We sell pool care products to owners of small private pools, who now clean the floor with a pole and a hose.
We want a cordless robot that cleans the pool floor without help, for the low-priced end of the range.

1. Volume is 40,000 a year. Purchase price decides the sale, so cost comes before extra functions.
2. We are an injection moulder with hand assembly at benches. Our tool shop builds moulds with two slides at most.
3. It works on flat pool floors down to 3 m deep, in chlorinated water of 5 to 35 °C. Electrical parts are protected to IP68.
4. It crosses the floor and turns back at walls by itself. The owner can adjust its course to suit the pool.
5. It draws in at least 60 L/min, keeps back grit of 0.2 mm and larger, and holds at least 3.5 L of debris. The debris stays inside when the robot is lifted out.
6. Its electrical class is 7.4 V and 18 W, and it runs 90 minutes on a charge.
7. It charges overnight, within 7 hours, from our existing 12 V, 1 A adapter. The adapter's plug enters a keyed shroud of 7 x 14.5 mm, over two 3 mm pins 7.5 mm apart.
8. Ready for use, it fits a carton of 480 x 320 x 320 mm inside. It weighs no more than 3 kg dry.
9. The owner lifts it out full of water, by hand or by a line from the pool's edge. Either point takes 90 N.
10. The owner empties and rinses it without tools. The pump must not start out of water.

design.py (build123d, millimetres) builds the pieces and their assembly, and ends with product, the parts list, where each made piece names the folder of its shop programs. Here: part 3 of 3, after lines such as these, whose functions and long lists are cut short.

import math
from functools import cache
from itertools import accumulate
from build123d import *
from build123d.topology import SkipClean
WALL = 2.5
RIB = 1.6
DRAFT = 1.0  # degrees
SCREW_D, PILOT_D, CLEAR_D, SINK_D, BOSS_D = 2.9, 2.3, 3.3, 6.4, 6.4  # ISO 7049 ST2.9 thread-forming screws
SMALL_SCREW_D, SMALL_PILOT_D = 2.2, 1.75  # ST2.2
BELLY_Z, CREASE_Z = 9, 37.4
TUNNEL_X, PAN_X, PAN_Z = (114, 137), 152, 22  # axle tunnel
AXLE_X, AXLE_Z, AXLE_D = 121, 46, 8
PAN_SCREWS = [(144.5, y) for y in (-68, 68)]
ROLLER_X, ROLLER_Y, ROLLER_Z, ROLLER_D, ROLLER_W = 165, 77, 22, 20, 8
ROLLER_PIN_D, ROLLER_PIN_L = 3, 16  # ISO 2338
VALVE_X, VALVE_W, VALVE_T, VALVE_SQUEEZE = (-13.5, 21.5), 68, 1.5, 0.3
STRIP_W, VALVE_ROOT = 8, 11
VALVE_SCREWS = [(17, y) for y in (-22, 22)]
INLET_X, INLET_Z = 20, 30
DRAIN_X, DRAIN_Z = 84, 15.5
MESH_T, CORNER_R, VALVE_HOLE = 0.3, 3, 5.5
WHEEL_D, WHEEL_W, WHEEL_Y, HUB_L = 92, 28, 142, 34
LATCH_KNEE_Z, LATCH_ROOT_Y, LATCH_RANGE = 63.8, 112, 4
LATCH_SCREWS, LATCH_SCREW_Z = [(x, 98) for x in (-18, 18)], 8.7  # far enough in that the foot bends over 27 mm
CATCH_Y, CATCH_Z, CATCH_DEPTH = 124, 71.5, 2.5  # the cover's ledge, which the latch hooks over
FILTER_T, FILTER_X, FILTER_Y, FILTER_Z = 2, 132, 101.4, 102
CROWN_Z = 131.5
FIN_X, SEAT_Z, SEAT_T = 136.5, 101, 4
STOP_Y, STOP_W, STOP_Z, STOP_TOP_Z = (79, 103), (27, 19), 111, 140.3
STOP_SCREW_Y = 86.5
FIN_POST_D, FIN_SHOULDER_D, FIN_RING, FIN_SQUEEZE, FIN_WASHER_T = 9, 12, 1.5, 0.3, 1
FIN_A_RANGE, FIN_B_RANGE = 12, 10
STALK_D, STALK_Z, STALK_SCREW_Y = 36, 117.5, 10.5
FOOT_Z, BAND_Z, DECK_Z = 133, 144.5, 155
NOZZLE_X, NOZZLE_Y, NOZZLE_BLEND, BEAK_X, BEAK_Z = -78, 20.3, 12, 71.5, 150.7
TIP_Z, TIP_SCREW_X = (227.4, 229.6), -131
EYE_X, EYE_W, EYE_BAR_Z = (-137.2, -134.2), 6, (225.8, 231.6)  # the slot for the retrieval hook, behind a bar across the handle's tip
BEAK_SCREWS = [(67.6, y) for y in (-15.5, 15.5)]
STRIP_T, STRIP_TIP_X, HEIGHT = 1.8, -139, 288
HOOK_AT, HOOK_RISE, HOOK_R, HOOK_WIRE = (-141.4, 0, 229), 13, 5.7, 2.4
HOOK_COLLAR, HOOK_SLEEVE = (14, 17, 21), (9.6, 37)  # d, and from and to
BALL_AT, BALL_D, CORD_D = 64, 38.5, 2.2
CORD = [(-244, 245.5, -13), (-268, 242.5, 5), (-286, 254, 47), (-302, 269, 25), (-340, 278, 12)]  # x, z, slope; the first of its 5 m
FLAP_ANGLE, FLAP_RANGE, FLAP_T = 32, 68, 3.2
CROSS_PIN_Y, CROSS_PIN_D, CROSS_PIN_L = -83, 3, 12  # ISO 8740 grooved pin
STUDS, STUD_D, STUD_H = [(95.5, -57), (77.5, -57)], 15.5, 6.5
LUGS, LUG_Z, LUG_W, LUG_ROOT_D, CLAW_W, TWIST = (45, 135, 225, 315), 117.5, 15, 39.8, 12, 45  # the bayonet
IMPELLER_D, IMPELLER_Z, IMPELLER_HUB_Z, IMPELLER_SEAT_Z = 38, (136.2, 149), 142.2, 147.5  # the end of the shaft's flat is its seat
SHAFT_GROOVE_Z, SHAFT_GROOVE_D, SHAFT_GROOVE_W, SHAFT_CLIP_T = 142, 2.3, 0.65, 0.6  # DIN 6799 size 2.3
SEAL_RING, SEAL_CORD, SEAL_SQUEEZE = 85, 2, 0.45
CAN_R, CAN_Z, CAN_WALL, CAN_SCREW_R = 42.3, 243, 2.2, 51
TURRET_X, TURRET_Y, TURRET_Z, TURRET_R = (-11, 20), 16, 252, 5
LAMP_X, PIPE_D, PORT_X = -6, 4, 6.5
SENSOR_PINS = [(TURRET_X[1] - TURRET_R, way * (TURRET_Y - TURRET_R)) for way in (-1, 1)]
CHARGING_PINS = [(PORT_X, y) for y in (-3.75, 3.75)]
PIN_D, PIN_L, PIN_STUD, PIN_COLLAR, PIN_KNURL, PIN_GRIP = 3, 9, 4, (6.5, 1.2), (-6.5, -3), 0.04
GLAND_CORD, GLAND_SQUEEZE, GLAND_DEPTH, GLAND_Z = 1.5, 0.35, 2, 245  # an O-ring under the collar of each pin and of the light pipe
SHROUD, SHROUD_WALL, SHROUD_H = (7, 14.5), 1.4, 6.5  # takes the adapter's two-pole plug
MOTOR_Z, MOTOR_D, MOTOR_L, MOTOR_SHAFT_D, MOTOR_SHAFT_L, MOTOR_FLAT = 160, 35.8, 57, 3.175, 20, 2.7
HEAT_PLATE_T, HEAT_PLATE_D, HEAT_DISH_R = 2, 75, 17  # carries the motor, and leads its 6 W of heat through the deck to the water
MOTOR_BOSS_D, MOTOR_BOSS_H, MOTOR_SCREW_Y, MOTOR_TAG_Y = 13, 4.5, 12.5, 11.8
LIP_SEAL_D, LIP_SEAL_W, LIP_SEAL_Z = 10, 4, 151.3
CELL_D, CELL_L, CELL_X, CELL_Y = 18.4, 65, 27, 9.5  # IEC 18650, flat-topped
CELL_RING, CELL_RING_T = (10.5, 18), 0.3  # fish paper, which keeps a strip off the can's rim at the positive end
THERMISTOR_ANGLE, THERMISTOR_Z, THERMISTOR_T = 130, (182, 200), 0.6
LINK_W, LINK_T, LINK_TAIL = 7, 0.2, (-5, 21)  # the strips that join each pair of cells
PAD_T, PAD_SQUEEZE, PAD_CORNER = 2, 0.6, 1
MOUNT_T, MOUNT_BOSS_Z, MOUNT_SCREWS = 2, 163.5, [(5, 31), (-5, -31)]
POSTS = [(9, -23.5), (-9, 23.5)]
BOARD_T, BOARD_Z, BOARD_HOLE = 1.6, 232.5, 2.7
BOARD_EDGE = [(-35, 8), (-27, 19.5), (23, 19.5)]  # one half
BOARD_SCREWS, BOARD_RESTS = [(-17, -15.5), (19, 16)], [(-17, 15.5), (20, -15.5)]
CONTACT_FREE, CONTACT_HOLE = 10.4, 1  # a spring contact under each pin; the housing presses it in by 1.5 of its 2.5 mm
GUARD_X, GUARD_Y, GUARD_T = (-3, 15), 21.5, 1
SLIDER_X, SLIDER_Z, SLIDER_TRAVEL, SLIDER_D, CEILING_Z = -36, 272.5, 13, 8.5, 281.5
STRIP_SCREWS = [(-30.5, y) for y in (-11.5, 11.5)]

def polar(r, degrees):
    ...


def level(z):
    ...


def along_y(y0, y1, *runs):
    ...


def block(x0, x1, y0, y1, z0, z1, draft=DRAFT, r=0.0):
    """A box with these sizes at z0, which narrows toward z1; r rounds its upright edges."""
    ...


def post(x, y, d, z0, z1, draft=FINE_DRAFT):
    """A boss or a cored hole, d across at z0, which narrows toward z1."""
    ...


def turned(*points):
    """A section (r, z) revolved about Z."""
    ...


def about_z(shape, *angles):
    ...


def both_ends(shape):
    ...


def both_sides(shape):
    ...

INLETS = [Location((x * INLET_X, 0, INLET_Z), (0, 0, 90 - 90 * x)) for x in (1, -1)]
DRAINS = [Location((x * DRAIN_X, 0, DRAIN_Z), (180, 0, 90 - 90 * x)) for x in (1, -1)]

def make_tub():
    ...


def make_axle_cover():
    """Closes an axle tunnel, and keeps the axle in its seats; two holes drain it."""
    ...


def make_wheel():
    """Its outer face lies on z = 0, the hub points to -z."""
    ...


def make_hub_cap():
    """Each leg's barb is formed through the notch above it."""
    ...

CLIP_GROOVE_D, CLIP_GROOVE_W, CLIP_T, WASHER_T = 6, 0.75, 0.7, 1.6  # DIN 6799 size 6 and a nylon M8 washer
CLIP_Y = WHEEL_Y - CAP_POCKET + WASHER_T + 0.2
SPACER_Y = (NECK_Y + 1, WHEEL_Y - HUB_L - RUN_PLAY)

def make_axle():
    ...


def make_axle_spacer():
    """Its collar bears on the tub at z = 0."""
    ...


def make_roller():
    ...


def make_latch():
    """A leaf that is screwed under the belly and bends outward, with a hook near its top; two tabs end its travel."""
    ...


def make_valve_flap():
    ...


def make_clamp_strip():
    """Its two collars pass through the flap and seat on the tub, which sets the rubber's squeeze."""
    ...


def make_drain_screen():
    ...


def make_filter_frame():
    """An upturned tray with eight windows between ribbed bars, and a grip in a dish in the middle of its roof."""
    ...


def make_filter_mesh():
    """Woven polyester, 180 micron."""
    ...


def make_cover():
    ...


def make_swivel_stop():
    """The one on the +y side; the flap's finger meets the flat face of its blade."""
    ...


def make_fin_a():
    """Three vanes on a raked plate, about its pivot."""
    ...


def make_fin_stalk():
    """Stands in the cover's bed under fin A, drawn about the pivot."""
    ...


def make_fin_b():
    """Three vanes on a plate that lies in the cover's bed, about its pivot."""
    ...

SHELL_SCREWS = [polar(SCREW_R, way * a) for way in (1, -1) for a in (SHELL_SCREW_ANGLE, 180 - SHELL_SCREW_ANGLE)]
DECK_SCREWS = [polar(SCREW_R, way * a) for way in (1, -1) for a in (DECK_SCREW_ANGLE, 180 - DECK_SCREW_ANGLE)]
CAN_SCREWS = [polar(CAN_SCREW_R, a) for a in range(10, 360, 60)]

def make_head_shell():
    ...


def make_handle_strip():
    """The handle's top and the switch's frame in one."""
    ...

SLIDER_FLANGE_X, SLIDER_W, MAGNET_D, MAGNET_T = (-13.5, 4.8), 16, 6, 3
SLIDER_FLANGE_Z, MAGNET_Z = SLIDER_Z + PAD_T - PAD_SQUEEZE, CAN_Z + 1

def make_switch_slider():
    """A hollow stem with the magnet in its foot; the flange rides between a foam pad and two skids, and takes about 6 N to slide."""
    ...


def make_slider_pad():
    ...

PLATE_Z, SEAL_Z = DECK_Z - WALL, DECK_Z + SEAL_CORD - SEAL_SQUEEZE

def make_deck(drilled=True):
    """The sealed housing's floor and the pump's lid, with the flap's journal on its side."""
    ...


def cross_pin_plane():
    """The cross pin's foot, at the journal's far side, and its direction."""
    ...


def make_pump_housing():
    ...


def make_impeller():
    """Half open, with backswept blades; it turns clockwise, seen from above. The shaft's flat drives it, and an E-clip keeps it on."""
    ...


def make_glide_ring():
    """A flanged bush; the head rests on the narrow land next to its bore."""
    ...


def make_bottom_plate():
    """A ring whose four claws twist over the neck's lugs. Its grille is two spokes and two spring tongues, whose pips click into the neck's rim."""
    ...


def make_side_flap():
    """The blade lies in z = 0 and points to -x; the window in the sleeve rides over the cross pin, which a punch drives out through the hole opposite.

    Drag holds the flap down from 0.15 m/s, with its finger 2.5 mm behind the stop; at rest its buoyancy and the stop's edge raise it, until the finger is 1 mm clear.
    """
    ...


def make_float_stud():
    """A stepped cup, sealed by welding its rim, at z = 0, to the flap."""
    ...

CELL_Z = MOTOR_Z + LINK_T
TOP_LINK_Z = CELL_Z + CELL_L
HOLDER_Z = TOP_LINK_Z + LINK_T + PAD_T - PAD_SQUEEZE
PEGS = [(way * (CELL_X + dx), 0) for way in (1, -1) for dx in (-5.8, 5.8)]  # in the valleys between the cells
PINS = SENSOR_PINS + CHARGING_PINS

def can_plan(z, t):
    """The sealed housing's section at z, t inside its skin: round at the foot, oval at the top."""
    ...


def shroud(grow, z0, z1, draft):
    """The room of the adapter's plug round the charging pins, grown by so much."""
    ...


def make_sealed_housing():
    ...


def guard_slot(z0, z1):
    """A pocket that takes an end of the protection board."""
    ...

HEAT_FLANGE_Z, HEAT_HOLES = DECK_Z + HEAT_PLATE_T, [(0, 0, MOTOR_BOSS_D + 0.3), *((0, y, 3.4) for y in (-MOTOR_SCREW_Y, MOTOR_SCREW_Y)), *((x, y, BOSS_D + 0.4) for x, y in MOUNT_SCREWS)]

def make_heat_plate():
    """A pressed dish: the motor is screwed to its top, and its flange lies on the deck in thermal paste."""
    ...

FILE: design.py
def make_motor_mount():
    """Clamps the heat plate to the deck, and carries the cells and the protection board."""
    low = MOTOR_Z - MOUNT_T
    with BuildPart() as mount:
        add(post(0, 0, 2 * (CAN_R - CAN_WALL - 1.2), low, MOTOR_Z))
        for x, y in MOUNT_SCREWS:
            add([post(x, y, BOSS_D + 4.2, MOTOR_Z, MOUNT_BOSS_Z + MOUNT_T), post(x, y, BOSS_D + 4.2, low, HEAT_FLANGE_Z)])
            add([post(x, y, BOSS_D + 0.3, HEAT_FLANGE_Z, MOUNT_BOSS_Z), post(x, y, CLEAR_D, low, MOUNT_BOSS_Z + MOUNT_T, 0)], mode=Mode.SUBTRACT)
        for x, y in POSTS:
            add(post(x, y, 9.5, MOTOR_Z, HOLDER_Z))
            add([post(x, y, 6.2, low, HOLDER_Z - 11), post(x, y, PILOT_D, HOLDER_Z, HOLDER_Z - 8.3, 0)], mode=Mode.SUBTRACT)
        add([post(x, y, 3.5, MOTOR_Z, MOTOR_Z + 6) for x, y in PEGS])
        add(guard_slot(MOTOR_Z, MOTOR_Z + 2.5))
        add(both_ends(block(CELL_X - RIB / 2, CELL_X + RIB / 2, -14, 14, low, HEAT_FLANGE_Z)))
        add(post(0, 0, 2 * HEAT_DISH_R + 4.6, low, MOTOR_Z + 3), mode=Mode.SUBTRACT)
    return mount.part


def make_cell_holder():
    """Presses the cells down through two pads, and carries the control board."""
    top = HOLDER_Z + MOUNT_T
    with BuildPart() as holder:
        add(Solid.extrude(Face(can_plan(top, CAN_WALL + 0.7)), (0, 0, -MOUNT_T)))
        add(block(-17, 17, -10.5, 10.5, HOLDER_Z, top, 0, 3), mode=Mode.SUBTRACT)
        add(block(-12.6, 17, -18.7, 0, HOLDER_Z, top, 0, 1.5), mode=Mode.SUBTRACT)  # room for the plugs
        add([post(x, y, 3.5, HOLDER_Z, HOLDER_Z - 7) for x, y in PEGS])
        add(guard_slot(HOLDER_Z, HOLDER_Z - 2.5))
        add([post(x, y, BOSS_D - 1, top, BOARD_Z) for x, y in BOARD_SCREWS] + [post(x, y, 2.5, top, BOARD_Z) for x, y in BOARD_RESTS])
        add([post(x, y, SMALL_PILOT_D, HOLDER_Z, BOARD_Z, 0) for x, y in BOARD_SCREWS] + [post(x, y, CLEAR_D, HOLDER_Z, top, 0) for x, y in POSTS], mode=Mode.SUBTRACT)
    return holder.part


def link_outline():
    """A cell strip, about the middle of its pair of cells: the tail leads to the protection board."""
    half, (x, y) = LINK_W / 2, LINK_TAIL
    return [(-half, -CELL_Y - half), (half, -CELL_Y - half), (half, CELL_Y + 1.5), (x + 2, y + 2), (x - 2, y + 2), (x - 2, y - 2), (-half, CELL_Y + 2)]


LINK_HOLE, LINK_CORNER = 1.8, 0.5


def make_cell_strip():
    with BuildPart() as strip:
        with BuildSketch() as blank:
            Polygon(*link_outline(), align=None)
            fillet(blank.vertices(), LINK_CORNER)
            with Locations(LINK_TAIL):
                Circle(LINK_HOLE / 2, mode=Mode.SUBTRACT)
        extrude(amount=LINK_T)
    return strip.part


PAD = (7.5, 30, PAD_CORNER)


def make_cell_pad():
    with BuildPart() as pad:
        with BuildSketch():
            RectangleRounded(*PAD)
        extrude(amount=PAD_T)
    return pad.part

def make_cell_ring():
    with BuildPart() as ring:
        with BuildSketch():
            Circle(CELL_RING[1] / 2)
            Circle(CELL_RING[0] / 2, mode=Mode.SUBTRACT)
        extrude(amount=CELL_RING_T)
    return ring.part


def pin_profile():
    """The pin's section (r, z); its collar bears on z = 0."""
    r, (collar, high) = PIN_D / 2, PIN_COLLAR
    top = high + PIN_STUD
    return [(0, -PIN_L), (r - 0.2, -PIN_L), (r, -PIN_L + 0.4), (r, 0), (collar / 2, 0), (collar / 2, high), (r, high), (r, top - 0.6), (r - 0.5, top), (0, top)]


def make_water_sensor_pin():
    """The charging pins are the same. A knurl holds it in its boss, and a spring contact on the control board presses on its lower end."""
    with BuildPart() as pin:
        add(turned(*pin_profile()))
    return pin.part


PIPE_COLLAR = (8, 1.5)


def make_light_pipe():
    """Its collar bears on z = 0."""
    r, low, top, (collar, high) = PIPE_D / 2, BOARD_Z + BOARD_T + 2 - TURRET_Z, 19, PIPE_COLLAR
    with BuildPart() as pipe:
        add(turned((0, low), (r - 0.5, low), (r - 0.16, low + 0.4), (r, -GLAND_DEPTH), (r, 0), (collar / 2, 0), (collar / 2, high), (r + 0.2, high), (r, top - 0.6), (r - 0.6, top), (0, top)))
    return pipe.part


def make_socket_cap():
    """A stopper that fills the shroud and grips both charging pins, with a pull tab."""
    low, top = TURRET_Z + PIN_COLLAR[1], TURRET_Z + SHROUD_H
    with BuildPart() as cap:
        add([shroud(-0.1, top, low, DRAFT), shroud(SHROUD_WALL - 0.2, top, top + 1.5, DRAFT)])
        add([post(*at, PIN_D - 0.3, low, low + PIN_STUD + 0.3, 0) for at in CHARGING_PINS], mode=Mode.SUBTRACT)
        add(block(PORT_X - 4.2, PORT_X + 1.5, -1, 1, top + 1.5, top + 6.3, DRAFT, 0.6))
    return cap.part


# Connectors on the control board: the middle of the pin row, pins, pitch, hole, and the socket's width and height
XH = (2.5, 0.95, 5.75, 7)  # JST XH
CONNECTORS = {"battery": ((11, -15), 3, XH), "motor": ((-8, -15), 2, XH)}


def pin_row(name):
    (x, y), pins, (pitch, *_) = CONNECTORS[name]
    return [(x + (k - (pins - 1) / 2) * pitch, y) for k in range(pins)]


def board_outline():
    return [(x, -y) for x, y in BOARD_EDGE] + BOARD_EDGE[::-1]


def make_control_board():
    with BuildPart() as board:
        with BuildSketch() as blank:
            Polygon(*board_outline(), align=None)
            fillet(blank.vertices(), 1)
            with Locations(*BOARD_SCREWS):
                Circle(BOARD_HOLE / 2, mode=Mode.SUBTRACT)
            with Locations(*PINS):
                Circle(CONTACT_HOLE / 2, mode=Mode.SUBTRACT)
            for name, (_, _, (_, hole, *_)) in CONNECTORS.items():
                with Locations(*pin_row(name)):
                    Circle(hole / 2, mode=Mode.SUBTRACT)
        extrude(amount=BOARD_T)
    return board.part


GUARD_W, GUARD_L, WIRE_HOLE = GUARD_X[1] - GUARD_X[0], HOLDER_Z - MOTOR_Z - 0.2, 1.2
GUARD_PADS = {"B+": (2, 62), "B-": (16, 62), "M1": (3, 7), "M2": (15, 7), "P+": (5, 58.5), "P-": (12.6, 58.5), "T": (9, 58.5), "N1": (2.2, 49), "N2": (2.2, 45.5)}


def make_protection_board():
    with BuildPart() as board:
        with BuildSketch():
            Rectangle(GUARD_W, GUARD_L, align=Align.MIN)
            with Locations(*GUARD_PADS.values()):
                Circle(WIRE_HOLE / 2, mode=Mode.SUBTRACT)
        extrude(amount=GUARD_T)
    return board.part


# ---------------------------------------------------------------- bought parts


def make_screw(d, length, head, high):
    """A thread-forming pan-head screw with a cross recess; the head bears on z = 0."""
    with BuildPart() as screw:
        add(turned((0, -length), (d / 10, -length), (d / 2, 0.8 * d - length), (d / 2, 0), (head / 2, 0), (head / 2, 0.58 * high), (head / 3, high), (0, high)))
        add(about_z(along_y(-d / 9, d / 9, (-d / 2, high), (-d / 6, 0.35 * high), (d / 6, 0.35 * high), (d / 2, high)), 0, 90), mode=Mode.SUBTRACT)
    return screw.part


def make_countersunk_screw():
    with BuildPart() as screw:
        add(turned((0, -10), (0.1, -10), (1.5, -6.4), (1.5, -1.5), (3, 0), (0, 0)))
        add(about_z(along_y(-0.3, 0.3, (-1.6, 0), (-0.5, -1.4), (0.5, -1.4), (1.6, 0)), 0, 90), mode=Mode.SUBTRACT)
    return screw.part


def make_motor_screw():
    """ISO 7045 M3 x 5."""
    with BuildPart() as screw:
        add(turned((0, -5), (1.2, -5), (1.5, -4.7), (1.5, 0), (2.8, 0), (2.8, 1.4), (1.8, 2.4), (0, 2.4)))
        add(about_z(along_y(-0.3, 0.3, (-1.5, 2.4), (-0.5, 0.8), (0.5, 0.8), (1.5, 2.4)), 0, 90), mode=Mode.SUBTRACT)
    return screw.part


def make_washer(bore, d, thick):
    with BuildPart() as washer:
        with BuildSketch():
            Circle(d / 2)
            Circle(bore / 2, mode=Mode.SUBTRACT)
        extrude(amount=thick)
    return washer.part


def make_dowel(d, length, edge=0.3):
    with BuildPart() as dowel:
        add(post(0, 0, d, 0, length, 0))
        chamfer(dowel.edges().filter_by(GeomType.CIRCLE), edge)
    return dowel.part


def make_e_clip(groove, d, thick):
    """Open toward +x."""
    r = groove / 2
    jaw = [(0, 0.85 * r), (0.8 * r, 0.85 * r), (d / 2, 1.5 * r)]
    with BuildPart() as clip:
        with BuildSketch():
            Circle(d / 2)
            Circle(r, mode=Mode.SUBTRACT)
            Polygon(*[(x, -y) for x, y in jaw], *jaw[::-1], align=None, mode=Mode.SUBTRACT)
            with PolarLocations(1.1 * r, 2, 115, 260):
                Circle(0.45 * r, mode=Mode.SUBTRACT)
        extrude(amount=thick)
    return clip.part


def make_o_ring(bore, cord):
    with BuildPart() as ring:
        Torus((bore + cord) / 2, cord / 2)
    return ring.part


def make_cell():
    """Its positive cap lies inside the can's crimped rim, and stands hardly above it."""
    r, rim = CELL_D / 2, CELL_L - CELL_RING_T
    with BuildPart() as cell:
        add(turned((0, 0), (r - 0.4, 0), (r, 0.5), (r, rim - 0.5), (r - 0.4, rim), (6, rim), (6, rim - 0.8), (4, rim - 0.8), (4, CELL_L), (0, CELL_L)))
    return cell.part


def make_thermistor():
    """A film that is taped to the +x side of a cell."""
    with BuildPart() as film:
        add(post(0, 0, CELL_D + 2 * THERMISTOR_T, *THERMISTOR_Z, 0) & block(0, CELL_D, -2, 2, *THERMISTOR_Z, 0))
        add(post(0, 0, CELL_D, *THERMISTOR_Z, 0), mode=Mode.SUBTRACT)
    return film.part


def make_motor():
    """Its face lies on z = 0, and the shaft points down."""
    r = MOTOR_D / 2
    with BuildPart() as motor:
        add(turned((0, -MOTOR_BOSS_H), (MOTOR_BOSS_D / 2, -MOTOR_BOSS_H), (MOTOR_BOSS_D / 2, 0), (r - 0.9, 0), (r, 0.9), (r, MOTOR_L - 7), (r - 0.5, MOTOR_L - 7), (r - 0.5, MOTOR_L), (MOTOR_BOSS_D / 2, MOTOR_L), (MOTOR_BOSS_D / 2, MOTOR_L + 3), (0, MOTOR_L + 3)))
        add(post(0, 0, MOTOR_SHAFT_D + 0.04, -MOTOR_BOSS_H, 5.5, 0), mode=Mode.SUBTRACT)
        add(both_sides(block(-1.8, 1.8, MOTOR_TAG_Y - 0.2, MOTOR_TAG_Y + 0.2, MOTOR_L, MOTOR_L + 6, 0)))
        add(both_sides(post(0, MOTOR_SCREW_Y, 3, 0, 3.6, 0)) + both_ends(block(r - 2, r + 1, -6, 6, 6, 18, 0)), mode=Mode.SUBTRACT)
    return motor.part


def make_motor_shaft():
    with BuildPart() as shaft:
        add(post(0, 0, MOTOR_SHAFT_D, -MOTOR_SHAFT_L, 5.4, 0))
        chamfer(shaft.edges().group_by(Axis.Z)[0], 0.2)
        add(block(MOTOR_FLAT - MOTOR_SHAFT_D / 2, 3, -3, 3, -MOTOR_SHAFT_L, IMPELLER_SEAT_Z - MOTOR_Z, 0), mode=Mode.SUBTRACT)
        with BuildSketch(level(SHAFT_GROOVE_Z - MOTOR_Z)):
            Circle(MOTOR_SHAFT_D)
            Circle(SHAFT_GROOVE_D / 2, mode=Mode.SUBTRACT)
        extrude(amount=-SHAFT_GROOVE_W, mode=Mode.SUBTRACT)
    return shaft.part


def make_shaft_seal():
    """Its lip faces the water, at z = 0."""
    r, lip = LIP_SEAL_D / 2, MOTOR_SHAFT_D / 2 - 0.1
    with BuildPart() as seal:
        add(turned((r - 0.3, 0), (r, 0.5), (r, LIP_SEAL_W), (lip + 0.7, LIP_SEAL_W), (lip + 0.6, 2.2), (lip, 1.1), (lip + 0.5, 0.5), (lip + 1.4, 0.5), (lip + 1.5, LIP_SEAL_W - 1), (r - 1, LIP_SEAL_W - 1), (r - 1, 0)))
    return seal.part


def make_spring_contact():
    """A plunger in a barrel, as it stands under its pin; its flange bears on z = 0."""
    top = TURRET_Z - PIN_L - BOARD_Z - BOARD_T
    with BuildPart() as contact:
        add(turned((0, -2.2), (0.4, -2.2), (0.4, 0), (1.2, 0), (1.2, 0.6), (0.95, 0.6), (0.95, CONTACT_FREE - 2.7), (0.55, CONTACT_FREE - 2.7), (0.55, top - 0.3), (0.25, top), (0, top)))
    return contact.part


def make_snap_hook():
    """A wire hook with a sprung gate, on a sleeve that holds the cord's knot; z runs along the cord, from the middle of the loop."""
    (collar, z0, z1), (sleeve, top), r = HOOK_COLLAR, HOOK_SLEEVE, HOOK_R
    with BuildPart() as hook:
        with BuildLine(Plane.XZ) as wire:
            CenterArc((0, 0), r, 180, 180)
            Line((r, 0), (r, 2))
            JernArc((r, 2), (0, 1), 10, 7)
            PolarLine(wire.line.vertices().sort_by(Axis.Y)[-1], z0 - 2, 97)
        with BuildSketch(Plane((-r, 0, 0))):
            Circle(HOOK_WIRE / 2)
        sweep(path=wire.line)
        add(post(-r, 0, HOOK_WIRE, 0, 4, 0))
        add(Solid.make_cylinder(0.9, z0, Plane((-r + 1, 0, 1.5), z_dir=(0.02, 0, 1))))  # the gate
        add(turned((0, z0), (collar / 2 - 1, z0), (collar / 2, z0 + 1), (collar / 2, z1 - 1.5), (sleeve / 2, z1 + 0.5), (sleeve / 2, top - 0.8), (sleeve / 2 - 0.8, top), (0, top)))
        add([post(0, 0, CORD_D + 0.8, top, z1 + 3, 0), Solid.make_cylinder(1, 20, Plane((0, -10, z1 + 6), z_dir=(0, 1, 0)))], mode=Mode.SUBTRACT)
    return hook.part


def make_ball_float():
    """Its bore, along z, is wider at one end to take a knot."""
    with BuildPart() as ball:
        Sphere(BALL_D / 2)
        add([post(0, 0, CORD_D + 0.8, -BALL_D, BALL_D, 0), post(0, 0, 8, -BALL_D, -BALL_D / 2 + 8, 0)], mode=Mode.SUBTRACT)
    return ball.part


def make_header(name):
    """A shrouded header that stands on z = 0, its pins in a row along x; a slot keys the plug."""
    _, pins, (pitch, _, wide, high) = CONNECTORS[name]
    half = (pins + 1) * pitch / 2
    with BuildPart() as header:
        add(block(-half, half, -wide / 2, wide / 2, 0, high, 0))
        add([block(-half + 0.6, half - 0.6, -wide / 2 + 0.6, wide / 2 - 0.6, 1.5, high, 0), block(-0.8, 0.8, 0, wide, 2.5, high, 0)], mode=Mode.SUBTRACT)
        add([post((k - (pins - 1) / 2) * pitch, 0, pitch / 4, 0, -3.2, 0) for k in range(pins)])
    return header.part


def make_plug(name):
    _, pins, (pitch, _, wide, high) = CONNECTORS[name]
    half = (pins + 1) * pitch / 2
    with BuildPart() as plug:
        add(block(-half + 0.6, half - 0.6, -wide / 2 + 0.6, wide / 2 - 0.6, 1.5, high + 1.2, 0))
        add([block(-half, half, -wide / 2 + 0.6, wide / 2 - 0.6, high + 1.2, high + 2, 0), block(-0.7, 0.7, 0, wide / 2, 3, high + 1.2, 0)])
    return plug.part


# ---------------------------------------------------------------- assembly

UP, DOWN = [0, 0, 1], [0, 0, -1]
ENDS = (0, 180)
CORNERS = [(a, b) for a in (1, -1) for b in (-1, 1)]
VALVES = INLETS + DRAINS
FINS = [(-FIN_X, STALK_Z), (FIN_X, SEAT_Z)]  # each fin's pivot and seat


def on_axle(a, b, y):
    """On the axle at end a and side b, y from the middle, with z pointing outward."""
    return Location((a * AXLE_X, b * y, AXLE_Z)) * Rot(0, 0, 90 + 90 * b) * Rot(90, 0, 0)


def from_below(x, y, z):
    return Location((x, y, z), (180, 0, 0))


def on_board(name):
    """A header hangs under the control board."""
    return from_below(*CONNECTORS[name][0], BOARD_Z)


def names(piece, *numbers):
    return [f"{piece}-{n}" for n in numbers]


def series(piece, first, last):
    return names(piece, *range(first, last + 1))


def each(copies, way, travel):
    return {"put": copies, "from": way, "travel": travel}


def wire(colour, d, *points):
    """A lead or cord on the head, through (point, direction) pairs."""
    return {"d": d, "finish": f"{colour} plastic", "through": [["head", list(at), list(way)] for at, way in points]}


def rising(degrees):
    """The direction toward -x that rises by so much."""
    x, z = polar(1, degrees)
    return [-x, 0, z]


if __name__ == "__main__":
    wheel, cap, spacer, axle, roller = make_wheel(), make_hub_cap(), make_axle_spacer(), make_axle(), make_roller()
    latch, stop, pan, valve, clamp, screen = make_latch(), make_swivel_stop(), make_axle_cover(), make_valve_flap(), make_clamp_strip(), make_drain_screen()
    cell, strip, pad, pin, stud = make_cell(), make_cell_strip(), make_cell_pad(), make_water_sensor_pin(), make_float_stud()
    screw, stalk_screw, long_screw = (make_screw(SCREW_D, length, 5.5, 2.4) for length in (9.5, 13, 19))
    small_screw = make_screw(SMALL_SCREW_D, 6.5, 4.2, 1.8)
    fin_screw, latch_screw, motor_screw = make_screw(3.5, 9.5, 6.6, 2.9), make_countersunk_screw(), make_motor_screw()
    wheel_washer, fin_washer, clip = make_washer(8.4, 16, WASHER_T), make_washer(4.3, 12, FIN_WASHER_T), make_e_clip(CLIP_GROOVE_D, 12, CLIP_T)
    roller_pin, fin_ring = make_dowel(ROLLER_PIN_D, ROLLER_PIN_L), make_o_ring(FIN_POST_D, FIN_RING)
    flap_place = Location((0, 0, BAND_Z), (0, FLAP_ANGLE, 0))
    cell_ring, contact, pin_ring, beak_screw = make_cell_ring(), make_spring_contact(), make_o_ring(PIN_D, GLAND_CORD), make_screw(SMALL_SCREW_D, 9.5, 4.2, 1.8)
    cells = [*(Location((CELL_X, y, CELL_Z)) for y in (-CELL_Y, CELL_Y)), *(from_below(-CELL_X, y, TOP_LINK_Z) for y in (-CELL_Y, CELL_Y))]
    hook_place = Location(HOOK_AT, (0, HOOK_RISE - 90, 0))
    guard = Plane((GUARD_X[1], GUARD_Y, MOTOR_Z + 0.1), x_dir=(-1, 0, 0), z_dir=(0, 1, 0)).location
    ring_t, valve_t = FIN_RING - FIN_SQUEEZE, VALVE_T - VALVE_SQUEEZE

    assembly = Compound(children=[
        Location() * make_tub(),  # Tub-1
        *[Location((x * DRAIN_X, 0, DRAIN_Z + WALL)) * screen for x in (1, -1)],  # Drain screen
        *[seat * valve for seat in VALVES],  # Valve flap
        *[seat * Pos(0, 0, valve_t) * clamp for seat in VALVES],  # Clamp strip
        *[seat * Pos(x, y, valve_t + WALL) * screw for seat in VALVES for x, y in VALVE_SCREWS],  # Base screw
        *[Location((a * ROLLER_X, b * ROLLER_Y, ROLLER_Z), (90, 0, 0)) * roller for a, b in CORNERS],  # Roller
        *[Location((a * ROLLER_X, b * ROLLER_Y + ROLLER_PIN_L / 2, ROLLER_Z), (90, 0, 0)) * roller_pin for a, b in CORNERS],  # Roller pin
        *[Location((a * AXLE_X, 0, AXLE_Z), (90, 0, 0)) * axle for a in (1, -1)],  # Axle
        *[Rot(0, 0, turn) * pan for turn in ENDS],  # Axle cover
        *[Rot(0, 0, turn) * from_below(x, y, PAN_Z - WALL) * screw for turn in ENDS for x, y in PAN_SCREWS],  # Base screw
        *[on_axle(a, b, SPACER_Y[0]) * spacer for a, b in CORNERS],  # Axle spacer
        *[on_axle(a, b, WHEEL_Y) * wheel for a, b in CORNERS],  # Wheel
        *[on_axle(a, b, CLIP_Y - WASHER_T) * wheel_washer for a, b in CORNERS],  # Wheel washer
        *[on_axle(a, b, CLIP_Y) * clip for a, b in CORNERS],  # Wheel clip
        *[on_axle(a, b, WHEEL_Y) * cap for a, b in CORNERS],  # Hub cap
        *[Rot(0, 0, turn) * latch for turn in ENDS],  # Latch
        *[Rot(0, 0, turn) * from_below(x, y, LATCH_SCREW_Z) * latch_screw for turn in ENDS for x, y in LATCH_SCREWS],  # Latch screw
        Location() * make_filter_frame(),  # Filter frame-1
        Location((0, 0, FILTER_Z - FILTER_T - MESH_T)) * make_filter_mesh(),  # Filter mesh-1
        Location() * make_cover(),  # Cover-1
        *[Rot(0, 0, turn) * stop for turn in ENDS],  # Swivel stop
        *[from_below(0, b * STOP_SCREW_Y, STOP_Z - WALL) * screw for b in (1, -1)],  # Cover screw
        Location((-FIN_X, 0, 0)) * make_fin_stalk(),  # Fin stalk-1
        *[from_below(-FIN_X, y, SEAT_Z - SEAT_T) * stalk_screw for y in (-STALK_SCREW_Y, STALK_SCREW_Y)],  # Stalk screw
        Location((-FIN_X, 0, 0)) * make_fin_a(),  # Fin A-1
        Location((FIN_X, 0, 0)) * make_fin_b(),  # Fin B-1
        *[Location((x, 0, z - SEAT_T - ring_t / 2)) * fin_ring for x, z in FINS],  # Fin friction ring
        *[from_below(x, 0, z - SEAT_T - ring_t) * fin_washer for x, z in FINS],  # Fin washer
        *[from_below(x, 0, z - SEAT_T - ring_t - FIN_WASHER_T) * fin_screw for x, z in FINS],  # Fin screw
        Location() * make_glide_ring(),  # Glide ring-1
        Location() * make_bottom_plate(),  # Bottom plate-1
        Location() * make_pump_housing(),  # Pump housing-1
        Location() * make_deck(),  # Deck-1
        Location((0, 0, LIP_SEAL_Z)) * make_shaft_seal(),  # Shaft seal-1
        Location((0, 0, MOTOR_Z)) * make_motor(),  # Pump motor-1
        Location((0, 0, MOTOR_Z)) * make_motor_shaft(),  # Pump motor shaft-1
        Location() * make_impeller(),  # Impeller-1
        Location((0, 0, SHAFT_GROOVE_Z - SHAFT_CLIP_T)) * make_e_clip(SHAFT_GROOVE_D, 6, SHAFT_CLIP_T),  # Impeller clip-1
        Location() * make_heat_plate(),  # Heat plate-1
        Location() * make_motor_mount(),  # Motor mount-1
        *[from_below(0, y, MOTOR_Z - HEAT_PLATE_T) * motor_screw for y in (-MOTOR_SCREW_Y, MOTOR_SCREW_Y)],  # Motor screw
        *[Location((x, y, MOUNT_BOSS_Z + MOUNT_T)) * screw for x, y in MOUNT_SCREWS],  # Head screw
        *[place * cell for place in cells],  # Cell
        *[place * Pos(0, 0, CELL_L - CELL_RING_T) * cell_ring for place in cells],  # Cell ring
        Location((CELL_X, CELL_Y, 0), (0, 0, THERMISTOR_ANGLE)) * make_thermistor(),  # Thermistor-1
        *[Location((CELL_X, 0, z)) * strip for z in (MOTOR_Z, TOP_LINK_Z)],  # Cell strip
        *[Location((-CELL_X, 0, z + LINK_T), (0, 180, 0)) * strip for z in (MOTOR_Z, TOP_LINK_Z)],  # Cell strip
        guard * make_protection_board(),  # Protection board-1
        *[Location((x, 0, HOLDER_Z - PAD_T)) * pad for x in (CELL_X, -CELL_X)],  # Cell pad
        Location() * make_cell_holder(),  # Cell holder-1
        *[Location((x, y, HOLDER_Z + MOUNT_T)) * screw for x, y in POSTS],  # Head screw
        Location((0, 0, BOARD_Z)) * make_control_board(),  # Control board-1
        *[Location((x, y, BOARD_Z + BOARD_T)) * small_screw for x, y in BOARD_SCREWS],  # Board screw
        on_board("battery") * make_header("battery"),  # Battery header-1
        on_board("battery") * make_plug("battery"),  # Battery plug-1
        on_board("motor") * make_header("motor"),  # Motor header-1
        on_board("motor") * make_plug("motor"),  # Motor plug-1
        *[Location((x, y, BOARD_Z + BOARD_T)) * contact for x, y in PINS],  # Spring contact
        Location((0, 0, (DECK_Z + SEAL_Z) / 2)) * make_o_ring(SEAL_RING, SEAL_CORD),  # Housing O-ring-1
        Location() * make_sealed_housing(),  # Sealed housing-1
        *[from_below(x, y, PLATE_Z) * screw for x, y in CAN_SCREWS],  # Head screw
        *[Location((x, y, TURRET_Z)) * pin for x, y in SENSOR_PINS],  # Water sensor pin
        *[Location((x, y, TURRET_Z)) * pin for x, y in CHARGING_PINS],  # Charging pin
        *[Location((x, y, TURRET_Z - GLAND_DEPTH + GLAND_CORD / 2)) * pin_ring for x, y in PINS],  # Pin O-ring
        Location((LAMP_X, 0, TURRET_Z)) * make_light_pipe(),  # Light pipe-1
        Location((LAMP_X, 0, TURRET_Z - GLAND_DEPTH + GLAND_CORD / 2)) * make_o_ring(PIPE_D, GLAND_CORD),  # Pipe O-ring-1
        Location() * make_socket_cap(),  # Socket cap-1
        *[from_below(x, y, BAND_Z - WALL) * screw for x, y in DECK_SCREWS],  # Head screw
        Location() * make_head_shell(),  # Head shell-1
        *[from_below(x, y, BAND_Z - WALL) * long_screw for x, y in SHELL_SCREWS],  # Shell screw
        *[from_below(x, y, BEAK_Z) * beak_screw for x, y in BEAK_SCREWS],  # Beak screw
        Location((SLIDER_X, 0, 0)) * make_switch_slider(),  # Switch slider-1
        Location((SLIDER_X, 0, MAGNET_Z)) * make_dowel(MAGNET_D, MAGNET_T, 0.2),  # Switch magnet-1
        Location((SLIDER_X, 0, SLIDER_FLANGE_Z - PAD_T)) * make_slider_pad(),  # Slider pad-1
        Location() * make_handle_strip(),  # Handle strip-1
        *[from_below(x, y, SLIDER_Z - WALL) * screw for x, y in STRIP_SCREWS],  # Head screw
        from_below(TIP_SCREW_X, 0, TIP_Z[0]) * small_screw,  # Tip screw-1
        flap_place * make_side_flap(),  # Side flap-1
        *[flap_place * from_below(-s, y, -FLAP_T / 2) * stud for s, y in STUDS],  # Float stud
        cross_pin_plane().location * make_dowel(CROSS_PIN_D, CROSS_PIN_L),  # Cross pin-1
        hook_place * make_snap_hook(),  # Snap hook-1
        hook_place * Pos(0, 0, BALL_AT) * make_ball_float(),  # Ball float-1
    ])

    DARK, LIGHT, WHITE, BLACK = "#5c6068 plastic", "#d6d6d2 plastic", "#f2f2ef plastic", "black plastic"
    POM, STAINLESS = "acetal (POM)", "stainless steel 316"
    MADE = {
        "Tub": ("ASA", DARK), "Axle cover": ("ASA", DARK), "Axle": (STAINLESS, "stainless steel"), "Axle spacer": (POM, DARK),
        "Wheel": ("PP", DARK), "Hub cap": ("ASA", LIGHT), "Roller": (POM, LIGHT), "Latch": ("ASA", DARK),
        "Valve flap": ("silicone", "#c9ccd0 rubber"), "Clamp strip": ("ASA", DARK), "Drain screen": ("fabric", "white fabric"),
        "Filter frame": ("ASA", DARK), "Filter mesh": ("fabric", "white fabric"),
        "Cover": ("ASA", WHITE), "Swivel stop": (POM, DARK), "Fin A": ("ASA", LIGHT), "Fin stalk": ("ASA", LIGHT), "Fin B": ("ASA", LIGHT),
        "Glide ring": (POM, DARK), "Bottom plate": (POM, DARK), "Pump housing": ("ASA", DARK), "Deck": ("ASA", LIGHT), "Impeller": ("PP-GF30", BLACK),
        "Heat plate": ("aluminium 1050-H14", "aluminium"), "Slider pad": ("foam", "black foam"),
        "Motor mount": ("ABS V0", BLACK), "Cell holder": ("ABS V0", BLACK), "Cell pad": ("foam", "black foam"),
        "Cell strip": ("steel DC01", "nickel"), "Cell ring": ("card", "#6f9080 card"),
        "Protection board": ("FR4", "green plastic"), "Control board": ("FR4", "green plastic"), "Sealed housing": ("ABS V0", LIGHT),
        "Socket cap": ("silicone", "#5c6068 rubber"), "Water sensor pin": (STAINLESS, "stainless steel"), "Light pipe": ("PC", "clear"),
        "Head shell": ("ASA", LIGHT), "Switch slider": ("ASA", LIGHT), "Handle strip": ("ASA", DARK), "Side flap": ("PP", LIGHT), "Float stud": ("PP", LIGHT),
    }
    STEEL_PARTS = {
        "Base screw": "TAPPING 2.9x9.5", "Cover screw": "TAPPING 2.9x9.5", "Head screw": "TAPPING 2.9x9.5", "Board screw": "TAPPING 2.2x6.5",
        "Stalk screw": "TAPPING 2.9x13", "Shell screw": "TAPPING 2.9x19", "Fin screw": "TAPPING 3.5x9.5", "Tip screw": "TAPPING 2.2x6.5", "Beak screw": "TAPPING 2.2x9.5",
        "Latch screw": "WOOD 3x10",
        "Motor screw": "ISO7045 M3x5",  # with a locking patch
        "Fin washer": "large washer ISO7093 M4, 12 x 1, A4", "Wheel clip": "DIN6799 6", "Impeller clip": "DIN6799 2.3",
        "Roller pin": "ISO2338 3x16", "Cross pin": "grooved pin ISO8740 3x12, A4",
    }
    RINGS = {"Housing O-ring": "ORING 85x2", "Fin friction ring": "ORING 9x1.5", "Pin O-ring": "ORING 3x1.5", "Pipe O-ring": "ORING 4x1.5"}
    MOTOR = "brushed DC motor 555, 7.4 V 18 W, 2700 rpm under load, stainless shaft with flat and clip groove"
    PLUGS = {"Battery": "JST XH 3-way, 3 A", "Motor": "JST XH 2-way, 3 A"}

    def thread(male, d, pitch, start, to):
        return {"male": male, "d": d, "pitch": pitch, "from": start, "to": to}

    def lead(name, k, aside):
        """The k-th wire of a plug: it leaves downward, and turns to run along y, so far aside."""
        (x, y), z = pin_row(name)[k], BOARD_Z - CONNECTORS[name][2][3] - 2
        return ((x, y, z), DOWN), ((x + aside, y + 4.8, z - 4.8), (aside / 4, 1, 0))

    def guard_pad(name, way, lean=0):
        """A wire's end on the protection board, which it meets going along y, and by lean along x."""
        u, v = GUARD_PADS[name]
        return (GUARD_X[1] - u, GUARD_Y + GUARD_T * (way < 0), MOTOR_Z + 0.1 + v), (lean, way, 0)

    tail_x, tail_y = CELL_X + LINK_TAIL[0], LINK_TAIL[1] + LINK_HOLE / 2 + 0.4  # the leads are soldered beside the hole
    run_z, tag_z = MOTOR_Z + MOTOR_L + 1.7, MOTOR_Z + MOTOR_L + 4.3
    film_r = (CELL_D + THERMISTOR_T) / 2
    cord = [(tuple((hook_place * Pos(0, 0, s)).position), rising(HOOK_RISE)) for s in (HOOK_COLLAR[2] + 3, BALL_AT + BALL_D / 2)] + [((x, 0, z), rising(slope)) for x, z, slope in CORD]
    THROUGH_PINS = [*series("Water sensor pin", 1, 2), *series("Charging pin", 1, 2)]
    GLANDS = list(zip([*THROUGH_PINS, "Light pipe-1"], [*series("Pin O-ring", 1, 4), "Pipe O-ring-1"]))

    product = {
        "name": "Cordless jet-driven pool floor cleaner",
        "yearly": 40000,
        "pieces": {
            **{name: {"folder": name.lower().replace(" ", "_"), "material": material, "finish": finish} for name, (material, finish) in MADE.items()},
            "Charging pin": {"folder": "water_sensor_pin", "material": STAINLESS, "finish": "stainless steel"},
            **{name: {"bought": size, "material": STAINLESS, "finish": "stainless steel"} for name, size in STEEL_PARTS.items()},
            **{name: {"bought": size, "material": "rubber EPDM", "finish": "black rubber"} for name, size in RINGS.items()},
            **{f"{name} {part}": {"bought": f"{kind} {part}", "material": "PA6", "finish": "white plastic", "grams": 0.4} for name, kind in PLUGS.items() for part in ("header", "plug")},
            "Wheel washer": {"bought": "NYLON M8"},
            "Switch magnet": {"bought": "MAGNET 6x3"},  # neodymium, epoxy-coated for pool water
            "Cell": {"bought": "lithium-ion cell, IEC 18650, 3.7 V 2000 mAh, in a nickel-plated steel can", "material": "steel DC01", "finish": "#2f6fb5 plastic", "grams": 44},
            "Shaft seal": {"bought": "rotary shaft seal 3.175 x 10 x 4, FKM, stainless spring", "material": "rubber FKM", "finish": "black rubber", "grams": 0.5},
            "Pump motor": {"bought": MOTOR, "material": "steel", "finish": "zinc steel", "grams": 211, "threads": [thread(False, 3, 0.5, [0, y, 0], [0, y, 3.6]) for y in (-MOTOR_SCREW_Y, MOTOR_SCREW_Y)]},
            "Pump motor shaft": {"bought": MOTOR, "material": STAINLESS, "finish": "stainless steel", "grams": 2},
            "Thermistor": {"bought": "film thermistor, NTC 10k, with leads", "material": "PET", "finish": "#c98a2b plastic", "grams": 0.1},
            "Spring contact": {"bought": f"spring-loaded contact pin, gold-plated, {CONTACT_FREE} high when free, 2.5 stroke, 1 N, 2 A", "material": "brass, gold-plated", "finish": "gold", "grams": 0.2},
            "Snap hook": {"bought": "snap hook with cord end, 44 mm, blackened stainless wire, 30 kg", "material": "stainless spring steel 301", "finish": BLACK, "grams": 4},
            "Ball float": {"bought": "cord float, 38 mm ball with a through hole, closed-cell PE", "material": "HDPE", "finish": DARK, "grams": 6},
        },
        "bodies": {
            "base": ["Tub-1"],
            **{f"wheel {n}": [f"Wheel-{n}", f"Hub cap-{n}"] for n in range(1, 5)},
            **{f"roller {n}": [f"Roller-{n}"] for n in range(1, 5)},
            "cover": ["Cover-1", "Glide ring-1", "Fin stalk-1", *(copy for piece in ("Swivel stop", "Cover screw", "Stalk screw") for copy in series(piece, 1, 2))],
            "fin A": ["Fin A-1", "Fin friction ring-1", "Fin washer-1", "Fin screw-1"],
            "fin B": ["Fin B-1", "Fin friction ring-2", "Fin washer-2", "Fin screw-2"],
            "head": [
                "Pump housing-1", "Bottom plate-1", "Deck-1", "Shaft seal-1", "Pump motor-1", "Heat plate-1", "Motor mount-1", "Cell holder-1", "Protection board-1", "Control board-1",
                "Housing O-ring-1", "Sealed housing-1", "Thermistor-1", "Head shell-1", "Handle strip-1", "Tip screw-1", "Cross pin-1", "Snap hook-1", "Ball float-1",
                *series("Head screw", 1, 16), *(copy for gland in GLANDS for copy in gland), *(f"{name} {part}-1" for name in PLUGS for part in ("header", "plug")),
                *(copy for piece in ("Motor screw", "Board screw", "Beak screw", "Cell pad") for copy in series(piece, 1, 2)),
                *(copy for piece in ("Cell", "Cell ring", "Cell strip", "Spring contact", "Shell screw") for copy in series(piece, 1, 4)),
            ],
            "impeller": ["Impeller-1", "Impeller clip-1", "Pump motor shaft-1"],
            "flap": ["Side flap-1", *series("Float stud", 1, 2)],
            "slider": ["Switch slider-1", "Switch magnet-1", "Slider pad-1"],
            "socket cap": ["Socket cap-1"],
        },

        "joins": [
            *([copy, "Tub-1", "glue"] for copy in series("Drain screen", 1, 2)),
            *([copy, "Tub-1", "snap"] for copy in series("Roller pin", 1, 4)),
            *([f"Wheel clip-{n}", f"Axle-{(n + 1) // 2}", "snap"] for n in range(1, 5)),
            *([f"Hub cap-{n}", f"Wheel-{n}", "snap"] for n in range(1, 5)),
            *([copy, "Cell holder-1", "glue"] for copy in series("Cell pad", 1, 2)),
            ["Filter mesh-1", "Filter frame-1", "glue"],
            ["Filter frame-1", "Tub-1", "rests"],
            ["Bottom plate-1", "Pump housing-1", "snap"],  # a bayonet, in which two sprung pips click home
            ["Shaft seal-1", "Deck-1", "press"],
            ["Impeller-1", "Pump motor shaft-1", "press"],
            ["Impeller clip-1", "Pump motor shaft-1", "snap"],
            ["Cross pin-1", "Deck-1", "press"],
            *([copy, "Switch slider-1", "glue"] for copy in ("Switch magnet-1", "Slider pad-1")),
            *([f"Cell-{n}", f"Cell strip-{k}", "weld"] for n in range(1, 5) for k in ((1, 2) if n < 3 else (3, 4))),  # series spot welds
            *([f"Cell ring-{n}", f"Cell-{n}", "glue"] for n in range(1, 5)),  # self-adhesive
            ["Thermistor-1", "Cell-2", "glue"],
            *([copy, "Control board-1", "solder"] for copy in (*(f"{name} header-1" for name in PLUGS), *series("Spring contact", 1, 4))),
            *([f"{name} plug-1", f"{name} header-1", "press"] for name in PLUGS),  # plugged in, and kept by the header's friction lock
            *([copy, "Sealed housing-1", "press"] for copy in THROUGH_PINS),
            ["Light pipe-1", "Sealed housing-1", "glue"],
            ["Snap hook-1", "Head shell-1", "linked"],
            *([copy, "Side flap-1", "weld"] for copy in series("Float stud", 1, 2)),  # ultrasonic
        ],
        "joints": [
            *({"name": f"wheel {n}", "type": "hinge", "on": "base", "moves": f"wheel {n}", "at": [a * AXLE_X, b * (WHEEL_Y - WHEEL_W / 2), AXLE_Z], "axis": [0, 1, 0]} for n, (a, b) in enumerate(CORNERS, 1)),
            *({"name": f"roller {n}", "type": "hinge", "on": "base", "moves": f"roller {n}", "at": [a * ROLLER_X, b * ROLLER_Y, ROLLER_Z], "axis": [0, 1, 0]} for n, (a, b) in enumerate(CORNERS, 1)),
            # the two latches catch the cover when it is down
            {"name": "cover", "type": "slide", "on": "base", "moves": "cover", "at": [0, 0, CROWN_Z], "axis": UP, "range": [0, 60], "comes_out": True, "after": {"latch 1": LATCH_RANGE, "latch 2": LATCH_RANGE}, "holds_by": "hand"},
            {"name": "fin A", "type": "hinge", "on": "cover", "moves": "fin A", "at": [-FIN_X, 0, STALK_Z], "axis": UP, "range": [0, FIN_A_RANGE], "holds_by": ["Fin friction ring-1", "Fin stalk-1"]},
            {"name": "fin B", "type": "hinge", "on": "cover", "moves": "fin B", "at": [FIN_X, 0, SEAT_Z], "axis": UP, "range": [0, FIN_B_RANGE], "holds_by": ["Fin friction ring-2", "Cover-1"]},
            # the jet turns the head while the flap is up; with the flap down, its finger meets a swivel stop at each half turn
            {"name": "swivel", "type": "hinge", "on": "cover", "moves": "head", "at": [0, 0, CROWN_Z], "axis": UP, "after": {"flap": FLAP_RANGE}, "holds_by": "load"},
            {"name": "impeller", "type": "hinge", "on": "head", "moves": "impeller", "at": [0, 0, MOTOR_Z], "axis": DOWN},
            {"name": "flap", "type": "hinge", "on": "head", "moves": "flap", "at": [0, CROSS_PIN_Y, BAND_Z], "axis": [0, 1, 0], "range": [0, FLAP_RANGE], "holds_by": "load"},
            {"name": "switch", "type": "slide", "on": "head", "moves": "slider", "at": [SLIDER_X, 0, SLIDER_Z], "axis": [1, 0, 0], "range": [0, SLIDER_TRAVEL], "holds_by": ["Slider pad-1", "Head shell-1"]},
            {"name": "socket cap", "type": "slide", "on": "head", "moves": "socket cap", "at": [PORT_X, 0, TURRET_Z], "axis": UP, "range": [0, 25], "comes_out": True, "holds_by": ["Socket cap-1", "Charging pin-1"]},
        ],
        "limbs": [
            *({"name": f"latch {n}", "of": f"Latch-{n}", "box": [[-40, LATCH_ROOT_Y, 0], [40, 145, 90]], "at": [0, b * LATCH_ROOT_Y, BELLY_Z + WALL / 2], "axis": [-b, 0, 0], "range": [0, LATCH_RANGE]} for n, b in ((1, 1), (2, -1))),
            *(
                {"name": name, "of": f"Valve flap-{n}", "box": [[VALVE_X[0] - 1, -40, -1], [VALVE_ROOT, 40, 2]], "at": list((seat * Pos(VALVE_ROOT, 0, VALVE_T / 2)).position), "axis": list(seat.y_axis.direction), "range": [0, most]}
                for n, (seat, name, most) in enumerate(zip(VALVES, ("inlet 1", "inlet 2", "drain 1", "drain 2"), (50, 50, 25, 25)), 1)
            ),
        ],
        "stops": [
            *({"joint": f"latch {n}", "at": LATCH_RANGE, "between": [f"latch {n}", "Tub-1"]} for n in (1, 2)),
            *({"joint": "flap", "at": at, "between": ["Side flap-1", "Cross pin-1"]} for at in (0, FLAP_RANGE)),
            *({"joint": "switch", "at": at, "between": ["Switch slider-1", "Head shell-1"]} for at in (0, SLIDER_TRAVEL)),
            *({"joint": "fin A", "at": at, "between": ["Fin A-1", "Fin stalk-1"]} for at in (0, FIN_A_RANGE)),
            *({"joint": "fin B", "at": at, "between": ["Fin B-1", "Cover-1"]} for at in (0, FIN_B_RANGE)),
        ],
        "rolls": {"along": [1, 0, 0], "wheels": [[f"wheel {n}", f"Wheel-{n}"] for n in range(1, 5)]},  # the jet pushes it, and no wheel is driven
        "drives": [{"joint": "impeller", "by": ["Pump motor-1", "Pump motor shaft-1"], "rated": 0.042, "peak": 0.052, "speed": 16200, "brake": False}],
        # Rails. Battery, 7.4 V: four 18650 cells, 2S2P, 4 Ah, through the protection board (cuts off at about 12 A) and a 5 A fuse; 2.4 A in use, on 0.33 mm2 leads.
        # Logic, 5 V 10 mA: a regulator on the control board. Charge, 12 V 1 A: from the charging pins through a diode, so that they are dead in water, to the charger (8.4 V, 0.8 A).
        # Pump motor: low-side transistor, flywheel diode and shunt on the control board, by the 2-way plug; the controller limits it to 3 A. No brake or encoder.
        # Inputs: the reed switch on the board, under the slider's magnet, which also stops the pump; the two water pins;
        # the thermistor on a cell, by the battery plug's third wire: at 55 C the controller stops the pump, and at 50 C the charger pauses.
        # Outputs, under the light pipe: a blue LED at work, and a red one, which the charger lights until the battery is full.
        # The four pins meet spring contacts on the control board, so the sealed housing carries no lead. Battery and motor are wired on the bench,
        # and their leads are long enough to be plugged in before the board is screwed down.
        "cables": [
            wire("white", CORD_D, *cord),  # knots keep it in the hook's sleeve, and the ball float in its place
            wire("red", 1.4, ((tail_x, tail_y, TOP_LINK_Z), (-0.6, 0.7, -0.5)), ((tail_x - 4.6, 24.4, 222.9), (-1, 0, -0.35)), guard_pad("B+", -1, -1.2)),
            wire("black", 1.4, ((-tail_x, tail_y, TOP_LINK_Z), (0.5, -0.5, -0.6)), ((-8, 15.5, 221.5), (1, 0, 0)), guard_pad("B-", 1, 0.2)),
            wire("blue", 1.4, ((tail_x, tail_y, CELL_Z), (-0.1, 0.4, 0.9)), ((tail_x - 4, 24.8, 166.3), (-1, 0, 0.6)), guard_pad("M1", -1, -1.2)),
            wire("blue", 1.4, ((-tail_x, tail_y, CELL_Z), (0, 0.6, 0.8)), ((-8, 31, 169), (1, 0, 0)), guard_pad("M2", -1)),
            *(
                wire("orange", 0.5, ((CELL_X + x, CELL_Y + y, THERMISTOR_Z[1]), UP), ((17, 18, guard_pad(name, 1)[0][2] - 0.6), (-1, 0.1, 0.4)), guard_pad(name, 1, -0.4))
                for name, (x, y) in (("N1", polar(film_r, THERMISTOR_ANGLE - 6)), ("N2", polar(film_r, THERMISTOR_ANGLE + 6)))
            ),
            *(
                wire(colour, d, *lead("battery", k, 0), ((pin_row("battery")[k][0], 2, run_z), (0, 1, 0)), guard_pad(name, 1, -0.2))
                for k, (colour, d, name) in enumerate((("black", 1.4, "P-"), ("yellow", 1, "T"), ("red", 1.4, "P+")))
            ),
            wire("red", 1.4, *lead("motor", 0, -0.8), ((-11.5, 2, run_z + 0.6), (0, 1, 0.1)), ((-1.8, MOTOR_TAG_Y, tag_z), (1, 0, 0))),
            wire("black", 1.4, *lead("motor", 1, -0.6), ((-7.8, -2, tag_z - 0.4), (0, 1, 0.2)), ((-2.6, 3.2, tag_z), (1, 0, 0)), ((2.6, -2, tag_z), (0, -1, 0)), ((0.8, -MOTOR_TAG_Y + 0.2, tag_z), (0, -1, 0))),
        ],
        "order": [
            {"put": ["Tub-1"]},
            each(series("Drain screen", 1, 2), UP, 100),
            *(each(copies, way, 100) for first, way in ((1, UP), (3, DOWN)) for copies in (series("Valve flap", first, first + 1), series("Clamp strip", first, first + 1), series("Base screw", 2 * first - 1, 2 * first + 2))),
            *(step for n in range(1, 5) for step in ({"group": f"roller {n}", "steps": [{"put": [f"Roller pin-{n}"]}, each([f"Roller-{n}"], [0, 1, 0], 20)]}, each([f"@roller {n}"], DOWN, 40))),
            *(each(copies, DOWN, 60) for copies in (series("Axle", 1, 2), series("Axle cover", 1, 2), series("Base screw", 9, 12))),
            *(each(names(piece, *numbers), [0, b, 0], 70) for piece in ("Axle spacer", "Wheel", "Wheel washer") for b, numbers in ((-1, (1, 3)), (1, (2, 4)))),
            *({"put": [f"Wheel clip-{n}"], "path": [[7.2 * b, 0, 0], [0, 20 * b, 0]]} for n, (_, b) in enumerate(CORNERS, 1)),
            *(each(names("Hub cap", *numbers), [0, b, 0], 30) for b, numbers in ((-1, (1, 3)), (1, (2, 4)))),
            {"group": "filter", "steps": [{"put": ["Filter frame-1"]}, each(["Filter mesh-1"], DOWN, 50)]},
            each(["@filter"], UP, 60),
            {"group": "motor", "steps": [{"put": ["Heat plate-1"]}, each(["Pump motor-1", "Pump motor shaft-1"], UP, 100), each(series("Motor screw", 1, 2), DOWN, 30)]},
            *({"group": f"cell {n}", "steps": [{"put": [f"Cell-{n}"]}, each([f"Cell ring-{n}"], UP if n < 3 else DOWN, 10)]} for n in range(1, 5)),
            *({"group": f"cell pair {n}", "steps": [{"put": [f"Cell strip-{2 * n - 1}"]}, each([f"@cell {2 * n - 1}", f"@cell {2 * n}"], UP, 20), each([f"Cell strip-{2 * n}"], UP, 20)]} for n in (1, 2)),
            {"group": "battery", "steps": [
                {"put": ["Cell holder-1"]}, each(series("Cell pad", 1, 2), DOWN, 15), each(["@cell pair 1", "@cell pair 2"], DOWN, 20),
                each(["Thermistor-1"], [*polar(1, THERMISTOR_ANGLE), 0], 20), each(["Protection board-1"], DOWN, 20),
            ]},
            {"group": "control board", "steps": [{"put": ["Control board-1"]}, each(series("Spring contact", 1, 4), UP, 10), *(each([f"{name} {part}-1" for name in PLUGS], DOWN, 15) for part in ("header", "plug"))]},
            *({"group": f"gland {n}", "steps": [{"put": [copy]}, each([ring], DOWN, 20)]} for n, (copy, ring) in enumerate(GLANDS, 1)),
            {"group": "sealed housing", "steps": [{"put": ["Sealed housing-1"]}, each([f"@gland {n}" for n in range(1, len(GLANDS) + 1)], UP, 30)]},
            {"group": "slider", "steps": [{"put": ["Switch slider-1"]}, each(["Switch magnet-1"], DOWN, 10), each(["Slider pad-1"], DOWN, 40)]},
            {"group": "shell", "steps": [{"put": ["Head shell-1"]}, each(["@slider"], UP, 50), each(["Handle strip-1"], UP, 60), each([*series("Head screw", 15, 16), "Tip screw-1"], DOWN, 130)]},
            {"group": "flap", "steps": [{"put": ["Side flap-1"]}, each(series("Float stud", 1, 2), list(flap_place.z_axis.direction * -1), 20)]},
            {"group": "head", "steps": [
                {"put": ["Deck-1"]}, each(["Shaft seal-1"], UP, 20), each(["@motor"], UP, 40), each(["Motor mount-1"], UP, 80), each(series("Head screw", 1, 2), UP, 80),
                each(["@battery"], UP, 80), each(series("Head screw", 3, 4), UP, 20), each(["@control board"], UP, 30), each(series("Board screw", 1, 2), UP, 20),
                each(["Housing O-ring-1"], UP, 100), each(["@sealed housing"], UP, 100), each(series("Head screw", 5, 10), DOWN, 30),
                each(["Impeller-1"], DOWN, 30), {"put": ["Impeller clip-1"], "path": [[-4, 0, 0], [0, 0, -20]]}, each(["Pump housing-1"], DOWN, 30), each(series("Head screw", 11, 14), DOWN, 40),
                each(["@shell"], UP, 130), each([*series("Shell screw", 1, 4), *series("Beak screw", 1, 2)], DOWN, 50), each(["Socket cap-1"], UP, 40),
                each(["@flap"], [0, -1, 0], 60), each(["Cross pin-1"], list(cross_pin_plane().z_dir), 20),
            ]},
            {"group": "fin A", "steps": [{"put": ["Fin stalk-1"]}, each(["Fin A-1"], UP, 20), *(each([f"Fin {part}-1"], DOWN, 35) for part in ("friction ring", "washer", "screw"))]},
            {"group": "top", "steps": [
                {"put": ["Cover-1"]}, each(series("Swivel stop", 1, 2), UP, 30), each(series("Cover screw", 1, 2), DOWN, 70),
                each(["@fin A"], UP, 50), each(series("Stalk screw", 1, 2), DOWN, 60),
                each(["Fin B-1"], UP, 50), *(each([f"Fin {part}-2"], DOWN, 60) for part in ("friction ring", "washer", "screw")),
                each(["Glide ring-1"], UP, 20), each(["@head"], UP, 70),
                {**each(["Bottom plate-1"], DOWN, 80), "turn": {"at": [0, 0, 0], "axis": UP, "angle": TWIST}},
            ]},
            each(["@top"], UP, 70),
            *({"put": [f"Latch-{n}"], "path": [[0, (CATCH_DEPTH + 0.3) * b, 0], [0, 0, -90]]} for n, b in ((1, 1), (2, -1))),
            each(series("Latch screw", 1, 4), DOWN, 20),
            {"put": ["Snap hook-1"], "in_place": "opened"},
            each(["Ball float-1"], rising(HOOK_RISE), 50),
        ],
        "show": [
            {"move": {"switch": SLIDER_TRAVEL}, "light": True, "seconds": 0.4},
            {"move": {"roll": 300, "impeller": 2160, "inlet 1": 50, "inlet 2": 50}, "seconds": 1.6, "steady": True},
            {"move": {"flap": FLAP_RANGE, "impeller": 2880}, "seconds": 0.6},
            {"move": {"swivel": 180, "impeller": 4320}, "seconds": 1.3},
            {"move": {"flap": 0, "impeller": 5040}, "seconds": 0.6},
            {"move": {"roll": 0, "impeller": 7200}, "seconds": 1.6, "steady": True},
        ],
        "spec": {
            "size": [433, 2 * WHEEL_Y, HEIGHT],  # from the front bumper to the ball float
            "grams": 2600,
            "volts": 7.4, "watts": 18, "run_hours": 1.5, "ip": 68,
            "flows": [{"of": "water", "bar": 0.1, "in": [INLET_X, 0, INLET_Z - 8], "out": [NOZZLE_X + 2, -10, BAND_Z], "open": {"inlet 1": 50, "inlet 2": 50}, "bore": 9}],
            "loads": [{"in": "Sealed housing-1", "bar": 0.3}, {"on": "Head shell-1", "newtons": 90, "way": UP, "at": [-75, 0, 260]}, {"on": "Head shell-1", "newtons": 90, "way": rising(40), "at": [EYE_X[0], 0, HOOK_AT[2]]}],
        },
    }
